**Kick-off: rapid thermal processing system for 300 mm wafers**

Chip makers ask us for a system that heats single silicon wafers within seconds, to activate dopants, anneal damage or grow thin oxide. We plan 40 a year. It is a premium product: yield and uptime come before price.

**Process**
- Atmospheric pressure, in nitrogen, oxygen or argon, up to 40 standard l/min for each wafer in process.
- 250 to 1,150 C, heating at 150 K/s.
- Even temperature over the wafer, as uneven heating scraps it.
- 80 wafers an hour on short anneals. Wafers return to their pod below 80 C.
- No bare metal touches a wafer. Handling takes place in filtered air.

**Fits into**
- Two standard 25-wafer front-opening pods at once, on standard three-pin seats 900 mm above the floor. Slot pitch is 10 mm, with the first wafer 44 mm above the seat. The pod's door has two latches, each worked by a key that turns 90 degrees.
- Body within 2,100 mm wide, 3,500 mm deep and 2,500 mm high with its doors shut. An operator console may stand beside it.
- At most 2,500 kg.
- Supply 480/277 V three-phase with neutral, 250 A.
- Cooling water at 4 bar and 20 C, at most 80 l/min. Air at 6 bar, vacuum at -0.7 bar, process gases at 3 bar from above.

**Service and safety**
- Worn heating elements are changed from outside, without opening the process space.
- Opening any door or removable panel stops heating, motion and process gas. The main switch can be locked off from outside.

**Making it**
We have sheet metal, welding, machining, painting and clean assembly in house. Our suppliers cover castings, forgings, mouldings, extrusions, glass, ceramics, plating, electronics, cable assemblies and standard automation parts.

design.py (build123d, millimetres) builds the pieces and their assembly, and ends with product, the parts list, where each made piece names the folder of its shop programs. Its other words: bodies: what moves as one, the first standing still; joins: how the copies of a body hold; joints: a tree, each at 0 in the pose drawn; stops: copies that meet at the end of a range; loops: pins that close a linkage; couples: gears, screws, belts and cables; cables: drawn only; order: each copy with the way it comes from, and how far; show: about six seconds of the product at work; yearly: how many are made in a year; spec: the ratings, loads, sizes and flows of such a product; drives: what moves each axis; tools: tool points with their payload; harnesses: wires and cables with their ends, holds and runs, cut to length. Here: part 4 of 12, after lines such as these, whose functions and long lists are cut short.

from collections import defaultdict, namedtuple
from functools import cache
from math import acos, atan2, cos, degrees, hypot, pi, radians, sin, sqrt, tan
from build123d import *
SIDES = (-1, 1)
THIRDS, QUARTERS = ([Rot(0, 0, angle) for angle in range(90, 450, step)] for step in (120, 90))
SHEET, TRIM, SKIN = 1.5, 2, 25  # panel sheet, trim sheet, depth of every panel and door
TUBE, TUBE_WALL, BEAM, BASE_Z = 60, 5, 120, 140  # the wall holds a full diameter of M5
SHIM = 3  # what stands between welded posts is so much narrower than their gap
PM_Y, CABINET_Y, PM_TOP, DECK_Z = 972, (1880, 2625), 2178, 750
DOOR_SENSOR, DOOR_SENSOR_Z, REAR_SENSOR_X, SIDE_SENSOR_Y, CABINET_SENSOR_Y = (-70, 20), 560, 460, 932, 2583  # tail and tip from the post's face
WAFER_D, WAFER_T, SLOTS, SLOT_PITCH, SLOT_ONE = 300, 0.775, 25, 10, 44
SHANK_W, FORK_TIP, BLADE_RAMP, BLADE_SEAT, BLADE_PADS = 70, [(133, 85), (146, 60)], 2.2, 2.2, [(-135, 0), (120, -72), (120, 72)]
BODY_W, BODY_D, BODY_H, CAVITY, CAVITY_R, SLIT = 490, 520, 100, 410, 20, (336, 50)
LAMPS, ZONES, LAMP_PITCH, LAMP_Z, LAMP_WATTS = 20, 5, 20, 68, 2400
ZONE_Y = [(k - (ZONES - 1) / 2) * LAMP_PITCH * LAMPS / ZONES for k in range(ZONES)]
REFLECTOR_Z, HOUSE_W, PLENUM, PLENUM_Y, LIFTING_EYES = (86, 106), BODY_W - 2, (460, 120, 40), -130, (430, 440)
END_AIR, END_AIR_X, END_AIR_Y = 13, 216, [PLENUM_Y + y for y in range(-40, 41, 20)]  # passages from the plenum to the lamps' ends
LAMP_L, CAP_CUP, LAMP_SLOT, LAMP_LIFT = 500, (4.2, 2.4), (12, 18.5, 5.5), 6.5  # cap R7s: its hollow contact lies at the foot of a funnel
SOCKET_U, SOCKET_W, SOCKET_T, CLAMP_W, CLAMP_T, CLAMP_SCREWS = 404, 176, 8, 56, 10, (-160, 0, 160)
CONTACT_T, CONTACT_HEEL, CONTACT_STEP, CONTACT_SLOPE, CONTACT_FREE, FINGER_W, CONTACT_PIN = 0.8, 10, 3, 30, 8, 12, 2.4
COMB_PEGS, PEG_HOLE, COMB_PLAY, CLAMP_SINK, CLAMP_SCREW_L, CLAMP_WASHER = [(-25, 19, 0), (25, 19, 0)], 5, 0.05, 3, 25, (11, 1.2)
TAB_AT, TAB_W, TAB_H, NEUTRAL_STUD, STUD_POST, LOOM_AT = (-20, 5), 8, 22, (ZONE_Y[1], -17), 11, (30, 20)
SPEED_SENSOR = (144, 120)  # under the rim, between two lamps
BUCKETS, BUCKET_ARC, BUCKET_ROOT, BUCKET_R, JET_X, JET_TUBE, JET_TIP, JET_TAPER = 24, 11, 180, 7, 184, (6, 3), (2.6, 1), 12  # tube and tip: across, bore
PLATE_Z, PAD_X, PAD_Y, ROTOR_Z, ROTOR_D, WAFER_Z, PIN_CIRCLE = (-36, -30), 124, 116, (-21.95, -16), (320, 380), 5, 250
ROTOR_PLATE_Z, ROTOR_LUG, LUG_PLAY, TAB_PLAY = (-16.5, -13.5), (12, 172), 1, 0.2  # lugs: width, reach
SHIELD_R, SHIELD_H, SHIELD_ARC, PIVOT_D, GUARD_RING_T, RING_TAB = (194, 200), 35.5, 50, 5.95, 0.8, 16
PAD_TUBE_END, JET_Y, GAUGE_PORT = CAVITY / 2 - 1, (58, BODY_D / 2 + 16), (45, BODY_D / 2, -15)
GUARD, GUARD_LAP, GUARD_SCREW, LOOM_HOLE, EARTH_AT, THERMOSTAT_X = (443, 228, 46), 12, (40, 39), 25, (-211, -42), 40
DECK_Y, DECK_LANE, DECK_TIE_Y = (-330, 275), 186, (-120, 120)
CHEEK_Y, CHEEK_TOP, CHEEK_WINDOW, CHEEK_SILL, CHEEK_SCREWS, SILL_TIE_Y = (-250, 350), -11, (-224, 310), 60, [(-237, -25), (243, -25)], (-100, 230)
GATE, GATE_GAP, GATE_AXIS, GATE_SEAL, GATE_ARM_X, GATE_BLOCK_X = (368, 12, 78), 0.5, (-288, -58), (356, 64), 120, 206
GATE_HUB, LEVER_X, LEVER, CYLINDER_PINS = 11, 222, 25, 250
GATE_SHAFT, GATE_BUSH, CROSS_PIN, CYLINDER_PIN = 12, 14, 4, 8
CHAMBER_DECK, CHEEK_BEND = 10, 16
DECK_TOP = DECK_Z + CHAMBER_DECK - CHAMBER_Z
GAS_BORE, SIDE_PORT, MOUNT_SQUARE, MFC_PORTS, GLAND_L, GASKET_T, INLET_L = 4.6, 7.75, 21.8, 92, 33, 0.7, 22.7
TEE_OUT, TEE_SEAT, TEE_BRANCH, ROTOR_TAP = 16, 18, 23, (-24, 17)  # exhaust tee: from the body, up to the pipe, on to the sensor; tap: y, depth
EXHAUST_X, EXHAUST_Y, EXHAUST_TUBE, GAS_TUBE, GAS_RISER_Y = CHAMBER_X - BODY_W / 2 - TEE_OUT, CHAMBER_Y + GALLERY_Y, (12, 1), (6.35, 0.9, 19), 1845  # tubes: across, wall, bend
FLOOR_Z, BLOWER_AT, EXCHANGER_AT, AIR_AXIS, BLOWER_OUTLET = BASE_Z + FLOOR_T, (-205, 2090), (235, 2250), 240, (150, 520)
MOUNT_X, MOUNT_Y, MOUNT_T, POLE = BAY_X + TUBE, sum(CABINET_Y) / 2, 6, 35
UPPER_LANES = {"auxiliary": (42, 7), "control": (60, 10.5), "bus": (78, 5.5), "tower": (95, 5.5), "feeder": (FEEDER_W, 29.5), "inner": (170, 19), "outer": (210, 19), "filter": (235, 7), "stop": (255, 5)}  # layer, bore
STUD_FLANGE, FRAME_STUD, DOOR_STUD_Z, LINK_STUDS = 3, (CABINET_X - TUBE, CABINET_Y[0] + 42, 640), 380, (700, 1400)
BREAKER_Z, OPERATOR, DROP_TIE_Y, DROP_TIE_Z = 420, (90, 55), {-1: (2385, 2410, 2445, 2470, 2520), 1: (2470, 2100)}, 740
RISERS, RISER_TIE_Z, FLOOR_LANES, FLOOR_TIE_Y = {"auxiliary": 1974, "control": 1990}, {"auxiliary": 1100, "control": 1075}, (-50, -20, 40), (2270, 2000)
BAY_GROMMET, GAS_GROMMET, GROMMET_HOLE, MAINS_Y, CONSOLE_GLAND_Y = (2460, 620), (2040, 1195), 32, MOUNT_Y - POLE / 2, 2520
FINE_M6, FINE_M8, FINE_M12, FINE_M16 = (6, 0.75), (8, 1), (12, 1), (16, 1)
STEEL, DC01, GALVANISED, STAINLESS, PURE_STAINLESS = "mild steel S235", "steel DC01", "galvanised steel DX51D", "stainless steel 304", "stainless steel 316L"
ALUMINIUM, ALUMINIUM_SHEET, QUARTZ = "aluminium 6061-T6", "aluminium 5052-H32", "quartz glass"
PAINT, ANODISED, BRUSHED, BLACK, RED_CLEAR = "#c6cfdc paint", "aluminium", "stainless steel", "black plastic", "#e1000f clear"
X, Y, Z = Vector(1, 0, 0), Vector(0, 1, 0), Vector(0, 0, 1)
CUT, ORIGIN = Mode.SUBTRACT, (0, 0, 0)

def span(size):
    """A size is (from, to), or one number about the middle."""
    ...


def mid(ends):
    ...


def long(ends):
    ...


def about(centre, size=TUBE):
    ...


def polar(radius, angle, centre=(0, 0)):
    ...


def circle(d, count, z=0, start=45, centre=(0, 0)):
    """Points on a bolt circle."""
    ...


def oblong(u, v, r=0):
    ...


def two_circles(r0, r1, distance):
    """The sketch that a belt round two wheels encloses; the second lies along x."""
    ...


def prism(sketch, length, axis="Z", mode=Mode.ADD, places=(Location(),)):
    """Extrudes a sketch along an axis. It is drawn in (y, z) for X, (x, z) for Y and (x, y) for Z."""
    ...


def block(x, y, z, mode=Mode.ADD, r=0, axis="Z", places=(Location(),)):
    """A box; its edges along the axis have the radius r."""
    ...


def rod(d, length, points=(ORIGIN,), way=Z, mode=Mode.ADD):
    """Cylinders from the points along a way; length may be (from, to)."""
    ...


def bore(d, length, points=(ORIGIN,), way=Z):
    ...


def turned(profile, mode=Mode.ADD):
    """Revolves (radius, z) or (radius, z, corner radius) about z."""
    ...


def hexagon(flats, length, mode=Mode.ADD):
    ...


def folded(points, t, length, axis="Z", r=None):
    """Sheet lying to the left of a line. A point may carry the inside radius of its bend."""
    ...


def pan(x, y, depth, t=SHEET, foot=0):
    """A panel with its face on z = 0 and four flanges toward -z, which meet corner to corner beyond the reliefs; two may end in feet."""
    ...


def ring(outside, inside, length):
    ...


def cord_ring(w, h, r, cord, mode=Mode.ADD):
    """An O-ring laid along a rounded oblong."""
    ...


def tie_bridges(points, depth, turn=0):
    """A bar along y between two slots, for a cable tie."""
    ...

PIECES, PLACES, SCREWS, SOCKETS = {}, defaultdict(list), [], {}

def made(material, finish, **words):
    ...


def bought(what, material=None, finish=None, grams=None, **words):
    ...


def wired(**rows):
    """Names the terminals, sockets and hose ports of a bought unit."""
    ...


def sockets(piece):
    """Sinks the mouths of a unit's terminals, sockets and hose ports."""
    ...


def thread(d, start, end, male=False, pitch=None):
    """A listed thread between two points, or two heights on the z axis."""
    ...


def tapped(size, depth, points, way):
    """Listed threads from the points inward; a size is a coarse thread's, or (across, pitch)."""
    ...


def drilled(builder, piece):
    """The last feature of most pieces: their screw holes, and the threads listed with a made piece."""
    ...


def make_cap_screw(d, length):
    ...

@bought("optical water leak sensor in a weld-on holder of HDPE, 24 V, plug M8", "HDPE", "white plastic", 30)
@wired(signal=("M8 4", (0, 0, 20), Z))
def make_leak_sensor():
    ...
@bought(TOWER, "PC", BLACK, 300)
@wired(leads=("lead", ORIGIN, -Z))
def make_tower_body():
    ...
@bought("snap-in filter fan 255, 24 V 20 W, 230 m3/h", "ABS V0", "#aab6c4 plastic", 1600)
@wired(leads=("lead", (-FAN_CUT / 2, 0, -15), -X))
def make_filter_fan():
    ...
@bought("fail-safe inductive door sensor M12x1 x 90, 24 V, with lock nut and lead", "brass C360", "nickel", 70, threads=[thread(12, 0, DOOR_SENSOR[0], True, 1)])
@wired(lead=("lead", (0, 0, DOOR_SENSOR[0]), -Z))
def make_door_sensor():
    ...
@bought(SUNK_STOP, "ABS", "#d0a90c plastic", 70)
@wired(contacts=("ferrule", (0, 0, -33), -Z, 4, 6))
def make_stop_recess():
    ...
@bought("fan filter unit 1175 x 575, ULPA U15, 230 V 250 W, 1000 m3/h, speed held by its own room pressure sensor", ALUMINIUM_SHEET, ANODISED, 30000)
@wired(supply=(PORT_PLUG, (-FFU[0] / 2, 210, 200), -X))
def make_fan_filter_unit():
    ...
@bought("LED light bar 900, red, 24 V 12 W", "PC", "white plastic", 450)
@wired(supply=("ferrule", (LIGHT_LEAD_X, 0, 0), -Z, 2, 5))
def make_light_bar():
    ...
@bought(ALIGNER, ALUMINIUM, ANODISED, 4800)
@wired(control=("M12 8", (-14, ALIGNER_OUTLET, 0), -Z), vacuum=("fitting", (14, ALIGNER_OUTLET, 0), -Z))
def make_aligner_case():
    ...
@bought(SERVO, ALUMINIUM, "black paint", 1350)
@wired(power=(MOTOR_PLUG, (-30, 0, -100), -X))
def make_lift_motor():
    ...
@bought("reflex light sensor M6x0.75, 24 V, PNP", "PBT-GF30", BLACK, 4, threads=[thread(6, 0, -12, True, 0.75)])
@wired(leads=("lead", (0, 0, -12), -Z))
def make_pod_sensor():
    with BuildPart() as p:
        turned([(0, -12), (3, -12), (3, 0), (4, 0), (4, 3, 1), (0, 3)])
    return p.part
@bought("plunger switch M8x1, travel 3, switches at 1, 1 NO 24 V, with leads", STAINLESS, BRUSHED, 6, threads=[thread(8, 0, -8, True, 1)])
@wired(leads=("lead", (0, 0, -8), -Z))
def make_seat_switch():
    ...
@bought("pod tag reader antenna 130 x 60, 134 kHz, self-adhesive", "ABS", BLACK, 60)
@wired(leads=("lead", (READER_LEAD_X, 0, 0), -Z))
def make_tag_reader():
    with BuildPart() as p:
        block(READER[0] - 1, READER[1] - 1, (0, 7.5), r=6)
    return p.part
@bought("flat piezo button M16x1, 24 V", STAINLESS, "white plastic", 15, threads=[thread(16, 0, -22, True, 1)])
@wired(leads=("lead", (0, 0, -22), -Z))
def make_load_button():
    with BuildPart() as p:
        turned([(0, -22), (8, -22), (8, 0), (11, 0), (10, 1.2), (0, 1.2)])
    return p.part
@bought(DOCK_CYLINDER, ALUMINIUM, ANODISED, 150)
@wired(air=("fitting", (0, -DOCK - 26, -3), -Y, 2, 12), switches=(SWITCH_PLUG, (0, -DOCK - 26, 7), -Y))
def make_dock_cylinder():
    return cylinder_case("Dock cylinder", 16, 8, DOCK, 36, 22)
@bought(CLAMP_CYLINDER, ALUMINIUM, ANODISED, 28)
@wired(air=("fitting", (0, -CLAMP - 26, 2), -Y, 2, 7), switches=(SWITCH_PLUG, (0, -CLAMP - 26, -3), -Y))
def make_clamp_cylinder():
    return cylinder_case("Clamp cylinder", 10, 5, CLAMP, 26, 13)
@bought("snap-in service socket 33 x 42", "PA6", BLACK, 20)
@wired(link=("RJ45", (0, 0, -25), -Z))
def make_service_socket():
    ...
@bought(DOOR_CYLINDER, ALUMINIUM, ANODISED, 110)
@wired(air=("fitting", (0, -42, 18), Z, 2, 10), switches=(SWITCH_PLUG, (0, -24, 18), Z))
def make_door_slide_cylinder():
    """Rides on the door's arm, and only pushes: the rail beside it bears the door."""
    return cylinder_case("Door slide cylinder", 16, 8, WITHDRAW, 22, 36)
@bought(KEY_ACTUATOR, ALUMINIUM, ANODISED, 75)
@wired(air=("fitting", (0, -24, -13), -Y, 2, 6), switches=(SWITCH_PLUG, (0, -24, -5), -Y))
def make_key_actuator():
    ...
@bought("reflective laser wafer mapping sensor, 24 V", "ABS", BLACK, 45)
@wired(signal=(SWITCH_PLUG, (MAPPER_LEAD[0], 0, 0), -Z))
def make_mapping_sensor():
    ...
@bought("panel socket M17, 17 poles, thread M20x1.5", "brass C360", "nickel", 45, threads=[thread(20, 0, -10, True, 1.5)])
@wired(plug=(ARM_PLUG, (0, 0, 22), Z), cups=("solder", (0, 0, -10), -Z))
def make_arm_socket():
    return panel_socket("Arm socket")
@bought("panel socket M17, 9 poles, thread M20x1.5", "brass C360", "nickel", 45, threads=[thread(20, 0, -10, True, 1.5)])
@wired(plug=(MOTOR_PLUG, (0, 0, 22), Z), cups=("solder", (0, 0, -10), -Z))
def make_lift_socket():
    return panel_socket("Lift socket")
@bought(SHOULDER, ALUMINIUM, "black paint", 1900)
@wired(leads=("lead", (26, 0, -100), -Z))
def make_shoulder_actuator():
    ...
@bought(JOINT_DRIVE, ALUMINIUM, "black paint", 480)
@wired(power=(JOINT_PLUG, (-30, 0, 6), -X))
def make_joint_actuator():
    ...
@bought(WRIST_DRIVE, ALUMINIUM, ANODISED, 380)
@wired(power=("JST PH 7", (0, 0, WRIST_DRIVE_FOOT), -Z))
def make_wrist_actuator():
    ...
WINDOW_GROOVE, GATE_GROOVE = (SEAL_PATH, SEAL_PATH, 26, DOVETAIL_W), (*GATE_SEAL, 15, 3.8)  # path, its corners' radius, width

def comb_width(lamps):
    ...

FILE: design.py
@made("ceramic machinable", "white plastic")
def make_contact_clamp():
    """Its middle rib lies on the socket bar, so the screws only compress it. The fingers' own spring seats each comb in its pocket; pegs place the combs, and webs part the zones."""
    seat, deep = (CONTACT_HEEL - 0.2, CLAMP_W), CONTACT_T + COMB_PLAY
    with BuildPart() as p:
        block(SOCKET_U, CLAMP_W, (0, CLAMP_T), r=3)
        for lamps, combs in ((LAMPS // ZONES, [Pos(u, 0) for u in ZONE_Y]), (LAMPS, [Rot(0, 0, 180)])):
            block(comb_width(lamps) + 0.4, seat, (0, deep), CUT, r=3, places=combs)
            rod(PEG_HOLE - 0.2, deep, [(comb * Pos(*peg)).position for comb in combs for peg in COMB_PEGS])
        bore(14, CLAMP_T, [(u + TAB_AT[0], TAB_AT[1]) for u in ZONE_Y])
        bore(12.2, CLAMP_T, [NEUTRAL_STUD])
        bore(CLAMP_WASHER[0] + 1, CLAMP_SINK, [(u, 0, CLAMP_T) for u in CLAMP_SCREWS], -Z)
        drilled(p, "Contact clamp")
    return p.part


@bought("socket screw M5x25 with captive conical spring washer, DIN 6900-5", STAINLESS, BRUSHED, threads=[thread(5, 0, CLAMP_WASHER[1] - CLAMP_SCREW_L, True)])
def make_clamp_screw():
    """Tightened to 2 N m, it bears on the ceramic with 30 MPa; the washer keeps that through the heat cycles."""
    with BuildPart() as p:
        rod(*CLAMP_WASHER)
        with Locations((0, 0, CLAMP_WASHER[1])):
            add(make_cap_screw(5, CLAMP_SCREW_L))
    return p.part


def contact_comb(lamps, tab):
    """Each finger ends in a round-nosed pin for the cup of an R7s cap, drawn 0.2 into its contact. It is bent 4.5 further than it sits: 3.1 N/mm, 14 N."""
    knee, w, bend = CLAMP_W / 2 + 3, comb_width(lamps), 2 * CONTACT_T
    pin, nose, r = LAMP_Z - CONTACT_T / 2, (LAMP_L - BODY_W) / 2 - CAP_CUP[1] - SOCKET_T - 0.2, CONTACT_PIN / 2
    fingers, gaps = (GridLocations(LAMP_PITCH, 0, count, 1).locations for count in (lamps, lamps + 1))
    half_gap = [((LAMP_PITCH - FINGER_W) / 2, knee - 5, 1.5), ((LAMP_PITCH - FINGER_W) / 2, LAMP_Z - 12), (LAMP_PITCH / 2 - r, LAMP_Z - 4), (LAMP_PITCH / 2 - r, LAMP_Z + 2)]
    with BuildPart() as p:
        folded([(CONTACT_HEEL, 0), (knee, 0), (knee + CONTACT_STEP / tan(radians(CONTACT_SLOPE)), CONTACT_STEP), (pin, CONTACT_STEP), (pin, nose + r)], CONTACT_T, w, "X", bend)
        prism(half_gap + [(-u, *rest) for u, *rest in half_gap[::-1]], 2 * TAB_H, mode=CUT, places=gaps)
        rod(CONTACT_PIN, CONTACT_T, [(finger.position.X, pin, nose + r) for finger in fingers], Y)
        prism([(3, 0), (0, 3), (-3, 0), (0, -3)], (0, CONTACT_T), mode=CUT, places=[(end * w / 2, CONTACT_HEEL) for end in SIDES])
        bore(PEG_HOLE, CONTACT_T, COMB_PEGS)
        if tab:
            folded([(TAB_AT[1], TAB_H), (TAB_AT[1], 0), (CONTACT_HEEL, 0)], CONTACT_T, about(TAB_AT[0], TAB_W), "X", bend)
    return p.part


@made("beryllium copper", "silver", flexible=True)
def make_zone_contact():
    """Its tab, 8 x 0.8, takes a locking high-current receptacle."""
    return contact_comb(LAMPS // ZONES, True)

@made("beryllium copper", "silver", flexible=True)
def make_neutral_contact():
    return contact_comb(LAMPS, False)


@bought("weld-on terminal stud M6 on a post 12 x 11, 100 A, with spring washer and nut", "beryllium copper", "silver", 16)
def make_terminal_stud():
    with BuildPart() as p:
        rod(12, STUD_POST)
        rod(6, STUD_POST + 12)
        hexagon(10, (STUD_POST + 4, STUD_POST + 9))
    return p.part


@made(STAINLESS, BRUSHED)
def make_socket_box():
    """Stays on the body under the socket bar, with its loom and earth lead. Both reflectors blow 50 m3/h of cooled air into it,
    which passes the contacts and leaves along the lamps' caps and seals."""
    with BuildPart() as p:
        pan(*GUARD, TRIM)
        for bank in SIDES:
            block(SOCKET_U - 6, about(bank * LAMP_Z, 32), (-TRIM, 0), CUT, r=6)
            bore(END_AIR, TRIM, [(u, bank * mid(REFLECTOR_Z), 0) for u in END_AIR_Y], -Z)
            block(GUARD[0], about(bank * (GUARD[1] - TRIM) / 2, TRIM), (-GUARD[2], SHEET - GUARD[2]), CUT)  # room for the lid's bend
        bore(LOOM_HOLE, TRIM, [(GUARD[0] / 2, -LOOM_AT[1], -LOOM_AT[0])], -X)
        drilled(p, "Socket box")
    return p.part


@bought("split strain relief bush for a 25 hole in 2 mm sheet, grips 18 to 20", "PA6 V0", BLACK, 5)
def make_loom_bush():
    r, grip = LOOM_HOLE / 2, UPPER_LANES["inner"][1] / 2
    with BuildPart() as p:
        turned([(grip, 6, 1.5), (grip, -TRIM - 4, 1), (r - 0.6, -TRIM - 4), (r + 0.5, -TRIM), (r, -TRIM), (r, 0), (r + 2, 0), (r + 2, 6, 1.5)])
    return p.part


@made(STAINLESS, BRUSHED)
def make_socket_guard():
    """The lid of a socket box; it touches no wire. Beside the niche it is drawn 12 off, slid 95 forward and lifted out."""
    y = GUARD[1] / 2
    with BuildPart() as p:
        folded([(-y, -GUARD_LAP), (-y, 0), (y, 0), (y, -GUARD_LAP)], SHEET, GUARD[0], "X")
        drilled(p, "Socket guard")
    return p.part


@bought("bimetal thermostat, opens at 80 C, stud M4, 24 V 2 A", "PBT-GF30 V0", BLACK, 8, threads=[thread(4, 0, -6, True)])
@wired(contact=("ferrule", (0, 0, 16), Z, 2, 6))
def make_thermostat():
    with BuildPart() as p:
        rod(4, (-6, 0))
        hexagon(17, (0, 4))
        rod(16, (4, 16))
        sockets("Thermostat")
    return p.part


def threaded_sensor(piece, d, length):
    """Its lock nut lets the socket be turned toward its cable."""
    _, out, z = SOCKETS[piece]["signal"].middle
    with BuildPart() as p:
        rod(12, (-18, 0))
        hexagon(17, (0, 6))
        turned([(0, 6), (d / 2, 6, 2), (d / 2, length, 2), (0, length)])
        rod(min(15, d - 3), out, [(0, 0, z)], Y)
        bore(7, (-18, -16))  # its window
        sockets(piece)
    return p.part


@bought("pyrometer head 200 to 1300 C, ripple compensated, M12x1, 24 V 3 W", STAINLESS, BRUSHED, 320, threads=[thread(12, 0, -18, True, 1)])
@wired(signal=("M12 4", (0, 26, 85), Y))
def make_pyrometer():
    return threaded_sensor("Pyrometer", 36, 120)


@bought("fibre reflex sensor for rotor speed and angle, M12x1, 24 V", STAINLESS, BRUSHED, 50, threads=[thread(12, 0, -18, True, 1)])
@wired(signal=("M8 4", (0, 14, 35), Y))
def make_speed_sensor():
    return threaded_sensor("Speed sensor", 14, 45)


@bought("pressure transmitter -100 to 100 mbar with switch output, M12x1, 24 V 1 W", PURE_STAINLESS, BRUSHED, 140, threads=[thread(12, 0, -18, True, 1)])
@wired(signal=("M12 4", (0, 20, 38), Y))
def make_pressure_gauge():
    """Beyond 15 mbar either way it stops gas and lamps."""
    return threaded_sensor("Pressure gauge", 24, 50)


@bought("zirconia oxygen sensor 1 ppm to 100%, M12x1, 24 V 4 W", PURE_STAINLESS, BRUSHED, 160, threads=[thread(12, 0, -18, True, 1)])
@wired(signal=("M12 4", (0, 20, 38), Y))
def make_oxygen_sensor():
    """Stands in the exhaust, behind the gate's seal, and confirms the purge before the lamps start."""
    return threaded_sensor("Oxygen sensor", 24, 65)


@made(QUARTZ, "clear")
def make_bearing_plate():
    with BuildPart() as p:
        block(CAVITY - 1, CAVITY - 1, (-long(PLATE_Z), 0), r=CAVITY_R)
        bore(6, (-long(PLATE_Z), 0))
    return p.part


@made(QUARTZ, "clear")
def make_gas_pad():
    """Threaded on its gas tube; the gas leaves upward under the rotor. The fused plate is annealed, and its four pads are then lapped to one plane, within 0.01."""
    with BuildPart() as p:
        rod(28, 8)
        bore(6.05, span(28), [(0, 0, 4)], Y)
        bore(1.5, (4, 8))
    return p.part


@made(QUARTZ, "clear")
def make_pad_tube():
    with BuildPart() as p:
        rod(6, (-PAD_Y - 18, PAD_TUBE_END), way=Y)
        bore(4, (-PAD_Y - 16, PAD_TUBE_END), way=Y)
        bore(1.5, 3, [(0, side * PAD_Y, 0) for side in SIDES])
    return p.part


JET_OUTSIDE, JET_INSIDE = ([(tip / 2, -long(JET_Y)), (tube / 2, JET_TAPER - long(JET_Y)), (tube / 2, 0)] for tip, tube in zip(JET_TIP, JET_TUBE))


@made(QUARTZ, "clear")
def make_jet_nozzle():
    """Goes right through the cooled wall, to a coupling outside the light. Its tip is drawn down to a throat that stands 11 before the rotor's vanes.
    At 2.2 bar, 28 slm of nitrogen (0.58 g/s) leave it at the speed of sound with a thrust of 0.24 N; at 2.7 bar, 32 slm give 0.29 N."""
    with BuildPart() as p:
        turned(JET_OUTSIDE + JET_INSIDE[::-1])
    return p.part


@made(QUARTZ, "clear")
def make_shield_segment():
    """The three notches centre the guard ring by its tabs, and let it grow."""
    with BuildPart() as p:
        revolve(Rot(0, 0, -SHIELD_ARC / 2) * (Plane.XZ * oblong(SHIELD_R, (0, SHIELD_H))), Axis.Z, SHIELD_ARC)
        block((0, CAVITY), RING_TAB + TAB_PLAY, (WAFER_Z - PLATE_Z[1], SHIELD_H), CUT)
    return p.part


@made("crystal sapphire", "clear")
def make_rotor_pivot():
    with BuildPart() as p:
        rod(PIVOT_D, (-long(PLATE_Z), 17))
        rod(10, 4)
    return p.part


@made(QUARTZ, "clear")
def make_rotor_ring():
    """An impulse wheel: 21 buckets, 10 deep, leave vanes with hollow flanks, which take the driving jet on one side and the braking jet on the other.
    A jet runs 6 inside the rim and strikes a flank 11 to 50 from its throat. The rim is open over 64% of its length, and a flank's height covers three quarters of the jet or more: 48% of the thrust drives.
    The sensor counts the buckets, three of which are left out as an index. With the bucket next to such a gap over it the pins stand
    16 degrees clear of the blade each way: the jets bring the ring there, the pads' gas stops, and 0.9 N m of friction keeps it while the gate is open."""
    high, first, half = long(ROTOR_Z), degrees(atan2(*SPEED_SENSOR[::-1])), BUCKET_ARC / 2
    bucket = [polar(SHIELD_R[0], -half), polar(SHIELD_R[0], half), (*polar(BUCKET_ROOT, half), BUCKET_R), (*polar(BUCKET_ROOT, -half), BUCKET_R)]
    with BuildPart() as p:
        rod(ROTOR_D[1], high)
        bore(ROTOR_D[0], high)
        prism(bucket, (0, high), mode=CUT, places=[Rot(0, 0, first + 360 * k / BUCKETS) for k in range(BUCKETS) if k % (BUCKETS // 3) != 1])
        block((0, CAVITY), ROTOR_LUG[0] + LUG_PLAY, (ROTOR_PLATE_Z[0] - ROTOR_Z[0], high), CUT, places=QUARTERS)  # for the plate's lugs
    return p.part


@made(QUARTZ, "clear")
def make_rotor_plate():
    """Its lugs lie in the ring's grooves, which centre and turn it: it grows freely, and no flame touches the lapped ring."""
    with BuildPart() as p:
        rod(ROTOR_D[0] - 8, (-3, 0))
        block((140, ROTOR_LUG[1]), ROTOR_LUG[0], (-3, 0), r=2, places=QUARTERS)
        fillet([edge for edge in p.edges().filter_by(Axis.Z) if edge.is_interior], 3.5)
        bore(PIVOT_D + 0.25, (-3, 0))
        bore(4, (-3, 0), circle(PIN_CIRCLE, 3, start=90))
    return p.part


WAFER_PIN_H = WAFER_Z - ROTOR_PLATE_Z[1]
WAFER_PIN = [(0, -3), (2, -3), (2, WAFER_PIN_H - 2), (1.5, WAFER_PIN_H), (0, WAFER_PIN_H)]


@made(QUARTZ, "clear")
def make_wafer_pin():
    with BuildPart() as p:
        turned(WAFER_PIN)
    return p.part


@made("crystal silicon", "dark grey plastic")
def make_guard_ring():
    """Of the wafer's own stuff and thickness, and in its plane, it heats and cools with it.
    The blade's shank sinks through its gap and the fork's tips through its notches; the wafer's turning evens these out."""
    (near_tip, outer), (far_tip, inner) = FORK_TIP
    with BuildPart() as p:
        rod(360, GUARD_RING_T)
        block((160, 203), RING_TAB, (0, GUARD_RING_T), r=3, places=THIRDS)
        bore(WAFER_D + 4, GUARD_RING_T)
        block(SHANK_W + 8, (-CAVITY, 0), (0, GUARD_RING_T), CUT)
        for side in SIDES:
            prism([(side * (inner - 3), 0), (side * (inner - 3), far_tip + 5, 3), (side * (outer + 3), near_tip + 3, 3), (side * (outer + 3), 0)], (0, GUARD_RING_T), mode=CUT)
    return p.part


PORT_THREAD = thread(12, 0, -10, True, 1)


def port_stud():
    rod(12, (-10, 0))
    hexagon(17, (0, 7))


@bought("connector M12x1 with O-ring to face seal 1/4 male", PURE_STAINLESS, BRUSHED, 30, threads=[PORT_THREAD, thread(14.29, 7, INLET_L - 4.8, True, 1.411)])
def make_gas_inlet():
    nose, face = INLET_L - 4.8, INLET_L - 0.4
    with BuildPart() as p:
        port_stud()
        turned([(0, 7), (7.145, 7), (7.145, nose), (6.1, nose), (6.1, face), (4.5, face), (4.1, INLET_L), (3.75, INLET_L), (3.35, face), (0, face)])
        bore(GAS_BORE, (-10, INLET_L))
    return p.part


@bought("feedthrough M12x1 with a swivelling ball-nosed stem, compression fitting 6 outside", PURE_STAINLESS, BRUSHED, 45, threads=[PORT_THREAD])
@wired(hose=("fitting", (0, 0, 22), Z))
def make_gas_feedthrough():
    """The stem swivels on an O-ring outside the wall, 1 each way at its nose; the nose slides in the pad tube as a gap seal."""
    nose = PAD_TUBE_END - BODY_D / 2 - 4
    with BuildPart() as p:
        port_stud()
        hexagon(14, (7, 22))
        turned([(0, nose), (1.5, nose), (1.96, nose + 1), (1.96, nose + 2), (1.6, nose + 3), (1.6, nose + 6), (3, nose + 9), (3, -10), (0, -10)])
        bore(2.5, (nose, 22))
        sockets("Gas feedthrough")
    return p.part


@bought("O-ring quick coupling for tube 6, stud M12x1, compression fitting 6 outside", PURE_STAINLESS, BRUSHED, 55, threads=[PORT_THREAD])
@wired(hose=("fitting", (0, 0, 30), Z))
def make_jet_coupling():
    seat = JET_Y[1] - BODY_D / 2
    with BuildPart() as p:
        port_stud()
        rod(16, (7, 19))
        hexagon(14, (19, 30))
        bore(4, (seat, 30))
        bore(6, (seat - 8, seat))  # its two O-rings, as the nut squeezes them on the tube
        bore(6.4, (-10, seat - 8))
    return p.part


def exhaust_tee(side):
    what = f"banjo tee, {'left' if side < 0 else 'right'} hand: hollow screw M12x1, compression fitting 12, sensor port M12x1"
    return bought(what, PURE_STAINLESS, BRUSHED, 130, threads=[PORT_THREAD, *tapped(FINE_M12, 20, [(0, -side * TEE_BRANCH, TEE_OUT)], Y * side)])


def exhaust_connector(side):
    """All gas leaves along x, past the nose of the oxygen sensor."""
    middle, branch = [(0, 0, TEE_OUT)], -Y * side
    with BuildPart() as p:
        rod(12, (-10, 0))
        block((-9, 12), (side * 8.5, -side * TEE_BRANCH), (0, 27), r=2)
        hexagon(17, (27, 33))
        rod(16, (12, TEE_SEAT), middle, X)
        prism([polar(17 / sqrt(3), 30 + 60 * k, (0, TEE_OUT)) for k in range(6)], (TEE_SEAT, TEE_SEAT + 12), "X")
        bore(9, (-10, TEE_OUT))
        bore(10, (-5, TEE_SEAT), middle, X)
        bore(EXHAUST_TUBE[0], (TEE_SEAT, TEE_SEAT + 12), middle, X)
        bore(12, (TEE_BRANCH - 22, TEE_BRANCH), middle, branch)
    return p.part


@exhaust_tee(-1)
def make_left_exhaust_connector():
    return exhaust_connector(-1)


@exhaust_tee(1)
def make_right_exhaust_connector():
    return exhaust_connector(1)


@bought("two-way relief valve M12x1, opens at 25 mbar, 150 slm at 40 mbar", PURE_STAINLESS, BRUSHED, 60, threads=[PORT_THREAD])
def make_relief_valve():
    """At 40 mbar the windows bear 5.7 MPa."""
    with BuildPart() as p:
        port_stud()
        turned([(0, 7), (9.5, 7), (9.5, 40, 2), (0, 40)])
        bore(9, (-10, 20))
        bore(8, span(19), [(0, 0, 30)], X)
    return p.part


@bought("expanding sealing plug 8", PURE_STAINLESS, BRUSHED)
def make_gallery_plug():
    with BuildPart() as p:
        rod(8, (-8, 0))
        bore(4.8, (-2.5, 0))
    return p.part


@bought("hollow O-ring 250 x 4, soft silicone", "silicone", "#b5482e rubber", 9)
def make_gate_seal():
    with BuildPart() as p:
        cord_ring(*GATE_GROOVE[:3], 4)
        cord_ring(*GATE_GROOVE[:3], 2, CUT)
    return p.part


@made(ALUMINIUM, "polished aluminium")
def make_gate():
    """A mirror like the chamber's walls: it takes up 200 W in a soak at 1100 C, and settles near 95 C at half duty."""
    with BuildPart() as p:
        block(GATE[0], (-GATE[1], 0), GATE[2], r=16, axis="Y")
        drilled(p, "Gate")
    return p.part


GATE_BACK = -BODY_D / 2 - GATE_GAP - GATE[1] - GATE_AXIS[0]  # from the shaft to the gate's outer face


@made(STAINLESS, BRUSHED)
def make_gate_arm():
    with BuildPart() as p:
        prism([(-GATE_HUB, -GATE_HUB, 10), (GATE_BACK, -GATE_HUB, 4), (GATE_BACK, 80), (-GATE_HUB, 80)], 16, "X")
        bore(GATE_SHAFT, span(16), way=X)
        bore(CROSS_PIN, span(40), way=Y)
        drilled(p, "Gate arm")
    return p.part


@made(STAINLESS, "blackened steel")
def make_gate_shield():
    """Keeps the chamber's heat and light out of the clean room; built about the shaft."""
    with BuildPart() as p:
        block(GATE[0], (-GATE_HUB - SHEET, -GATE_HUB), (-GATE_HUB - 2, 98), r=3, axis="Y")
        drilled(p, "Gate shield")
    return p.part


@made(STAINLESS, BRUSHED)
def make_gate_shaft():
    with BuildPart() as p:
        rod(GATE_SHAFT - 0.04, (-GATE_BLOCK_X - 10, LEVER_X + 8), way=X)
        chamfer(p.edges().filter_by(GeomType.CIRCLE), 1)
        bore(CROSS_PIN, span(GATE_SHAFT), [(x, 0, 0) for x in (-GATE_ARM_X, GATE_ARM_X, LEVER_X)], Y)
    return p.part


@bought("heavy coiled spring pin 4 x 20, ISO 8748", "stainless spring steel 301", BRUSHED)
def make_cross_pin():
    return ring(CROSS_PIN + 0.04, 2.2, 20)  # 4.2 to 4.4 across when free


@made(ALUMINIUM, ANODISED)
def make_gate_bearing_block():
    with BuildPart() as p:
        prism([(-14, -14, 10), (-BODY_D / 2 - GATE_AXIS[0], -14), (-BODY_D / 2 - GATE_AXIS[0], 48), (-14, 48, 10)], 16, "X")
        bore(GATE_BUSH, span(16), way=X)
        drilled(p, "Gate bearing block")
    return p.part


@bought("wrapped steel-backed PTFE bush 12 x 14 x 15, ISO 3547", STAINLESS, "steel", 4)
def make_gate_bush():
    return ring(GATE_BUSH + 0.05, 12.02, span(15))


@made(STAINLESS, BRUSHED)
def make_gate_lever():
    with BuildPart() as p:
        prism(Rot(0, 0, 135) * two_circles(12, 9, hypot(LEVER, LEVER)), 12, "X")
        bore(GATE_SHAFT, span(12), way=X)
        bore(CYLINDER_PIN + 0.05, span(12), [(0, -LEVER, LEVER)], X)
        bore(CROSS_PIN, span(40), way=Y)
    return p.part


GATE_CYLINDER = "round air cylinder, bore 32, stroke 50, 6 bar, rear eye, rod fork with lock nut, end lock for the extended rod, two reed switches, mounted 5/2 valve 24 V 1 W"


@bought(GATE_CYLINDER, ALUMINIUM, ANODISED, 400)
@wired(air=("fitting", (0, 42, 45), Y), control=("M12 5", (0, 42, 92), Y))
def make_gate_cylinder():
    with BuildPart() as p:
        rod(35, (20, 160))
        block(12, 20, (-10, 30), r=9, axis="X")
        block(22, (0, 42), (30, 125), r=2)  # its valve
        rod(16, (12, 30), [(0, 0, 145)], Y)  # its end lock keeps the gate shut without air
        sockets("Gate cylinder")
        bore(CYLINDER_PIN + 0.05, span(12), way=X)
        bore(32, (115 - 2 * LEVER, 130))
        bore(12.1, (130, 160))
    return p.part


@bought(GATE_CYLINDER, STAINLESS, "chrome", 190)
def make_gate_cylinder_rod():
    with BuildPart() as p:
        rod(31.9, (115, 130))
        rod(12, (130, CYLINDER_PINS - 28))
        hexagon(17, (CYLINDER_PINS - 39, CYLINDER_PINS - 34))  # the rod is turned in the fork to set the gate's gap, and so the squeeze of its seal
        block(22, 18, (CYLINDER_PINS - 34, CYLINDER_PINS + 9), r=4, axis="X")
        block(12.4, 18, (CYLINDER_PINS - 26, CYLINDER_PINS + 9), CUT)
        bore(8, span(22), [(0, 0, CYLINDER_PINS)], X)
    return p.part


@bought("grooved pin 8 x 22, grooved at one end", STAINLESS, BRUSHED)
def make_cylinder_pin():
    with BuildPart() as p:
        rod(CYLINDER_PIN, 22)
        rod(CYLINDER_PIN + 0.08, (17.5, 22))  # the grooves' ridges, as the hole flattens them
    return p.part


CYLINDER_FOOT = (LEVER_X, GATE_AXIS[0] - LEVER, GATE_AXIS[1] + LEVER - CYLINDER_PINS)


@made(STEEL, PAINT)
def make_cylinder_clevis():
    floor = DECK_TOP - CYLINDER_FOOT[2]
    with BuildPart() as p:
        prism([(-12, floor), (12, floor), (12, 12, 10), (-12, 12, 10)], 24, "X")
        block(12.4, 30, (-15, 12), CUT)
        bore(CYLINDER_PIN, span(24), way=X)
    return p.part


@made(STEEL, PAINT)
def make_chamber_deck():
    """Its cheeks carry the body. The lower lamp house is let down on two M8 studs, put in place of its middle screws, and comes out through a cheek's window."""
    x, top, (front, rear), lug = BODY_W / 2, CHEEK_TOP - DECK_TOP, CHEEK_WINDOW, GUARD[0] / 2 + 5
    with BuildPart() as p:
        folded([(x, top), (x, 0), (-x, 0), (-x, top)], CHAMBER_DECK, CHEEK_Y, "Y", CHEEK_BEND)
        block(BODY_W - 2 * CHEEK_BEND, DECK_Y, (-CHAMBER_DECK, 0), r=4)
        prism([(front, top), (front, CHEEK_SILL, 15), (rear, CHEEK_SILL, 15), (rear, top - 75, 15), (rear - 45, top - 32, 10), (lug, top - 32, 5), (lug, top)], 2 * BODY_W, "X", CUT)
        block(BODY_W - 70, (DECK_Y[1], 2 * CHEEK_Y[1]), (-CHAMBER_DECK, 0), CUT, r=10)
        block(340, 400, (-CHAMBER_DECK, 0), CUT, r=30)
        bore(10, (-CHAMBER_DECK, 0), [(DECK_LANE + 10, y, 0) for y in DECK_TIE_Y])  # for ties
        bore(10, span(2 * BODY_W), [(0, y, CHEEK_SILL - 15) for y in SILL_TIE_Y], X)
        drilled(p, "Chamber deck")
    return p.part


# ---------------------------------------------------------------- cabinets and service bay

CABINET_INSIDE = (long(CABINET_Y) - 2 * TUBE, PM_TOP - TUBE - BASE_Z - 12)


MOUNT_Z = mid((FLOOR_Z, PM_TOP - TUBE))


def on_plate(side, y, z, out=0):
    return side * (y - MOUNT_Y), z - MOUNT_Z, out


def mounting_plate(side, piece, grommets):
    """Left bare under the rail and the units' lugs."""
    with BuildPart() as p:
        pan((SHIM - CABINET_INSIDE[0] / 2, CABINET_INSIDE[0] / 2), CABINET_INSIDE[1], 45, MOUNT_T)
        bore(GROMMET_HOLE, (-MOUNT_T, 0), [on_plate(side, *point) for point in grommets])
        if side > 0:
            block(2 * MOUNT_T, 20, 20, CUT, r=5, axis="X", places=[on_plate(side, CABINET_Y[1] - TUBE, DOOR_SENSOR_Z, REAR_SENSOR_X - MOUNT_X)])  # for the rear door's sensor
        tie_bridges([on_plate(side, y, RISER_TIE_Z[lane]) for lane, y in RISERS.items()] + [on_plate(side, y, DROP_TIE_Z) for y in DROP_TIE_Y[side]], (-MOUNT_T, 0))
        drilled(p, piece)
    return p.part


@made(STEEL, PAINT)
def make_left_mounting_plate():
    return mounting_plate(-1, "Left mounting plate", [BAY_GROMMET])


@made(STEEL, PAINT)
def make_right_mounting_plate():
    return mounting_plate(1, "Right mounting plate", [BAY_GROMMET, GAS_GROMMET])


@bought("weld-on earth stud M8 with contact flange, spring washer and nut", STAINLESS, BRUSHED, 20)
def make_earth_stud():
    with BuildPart() as p:
        rod(20, STUD_FLANGE)
        rod(8, 18)
        hexagon(13, (7, 14))
    return p.part


SWITCHGEAR = {"Thyristor controller": (520, 320, 230), "Lamp contactor": (120, 170, 145), "Main breaker": (140, 160, 110), "Line filter": (190, 230, 120),
              "Control transformer": (200, 240, 200), "Control computer": (330, 200, 130), "Servo drive": (300, 200, 180), "Rotor gas unit": (180, 80, 60), "Pilot valves": (60, 130, 45),
              "Port controller": (100, 130, 110), "Arm drive": (120, 170, 180)}
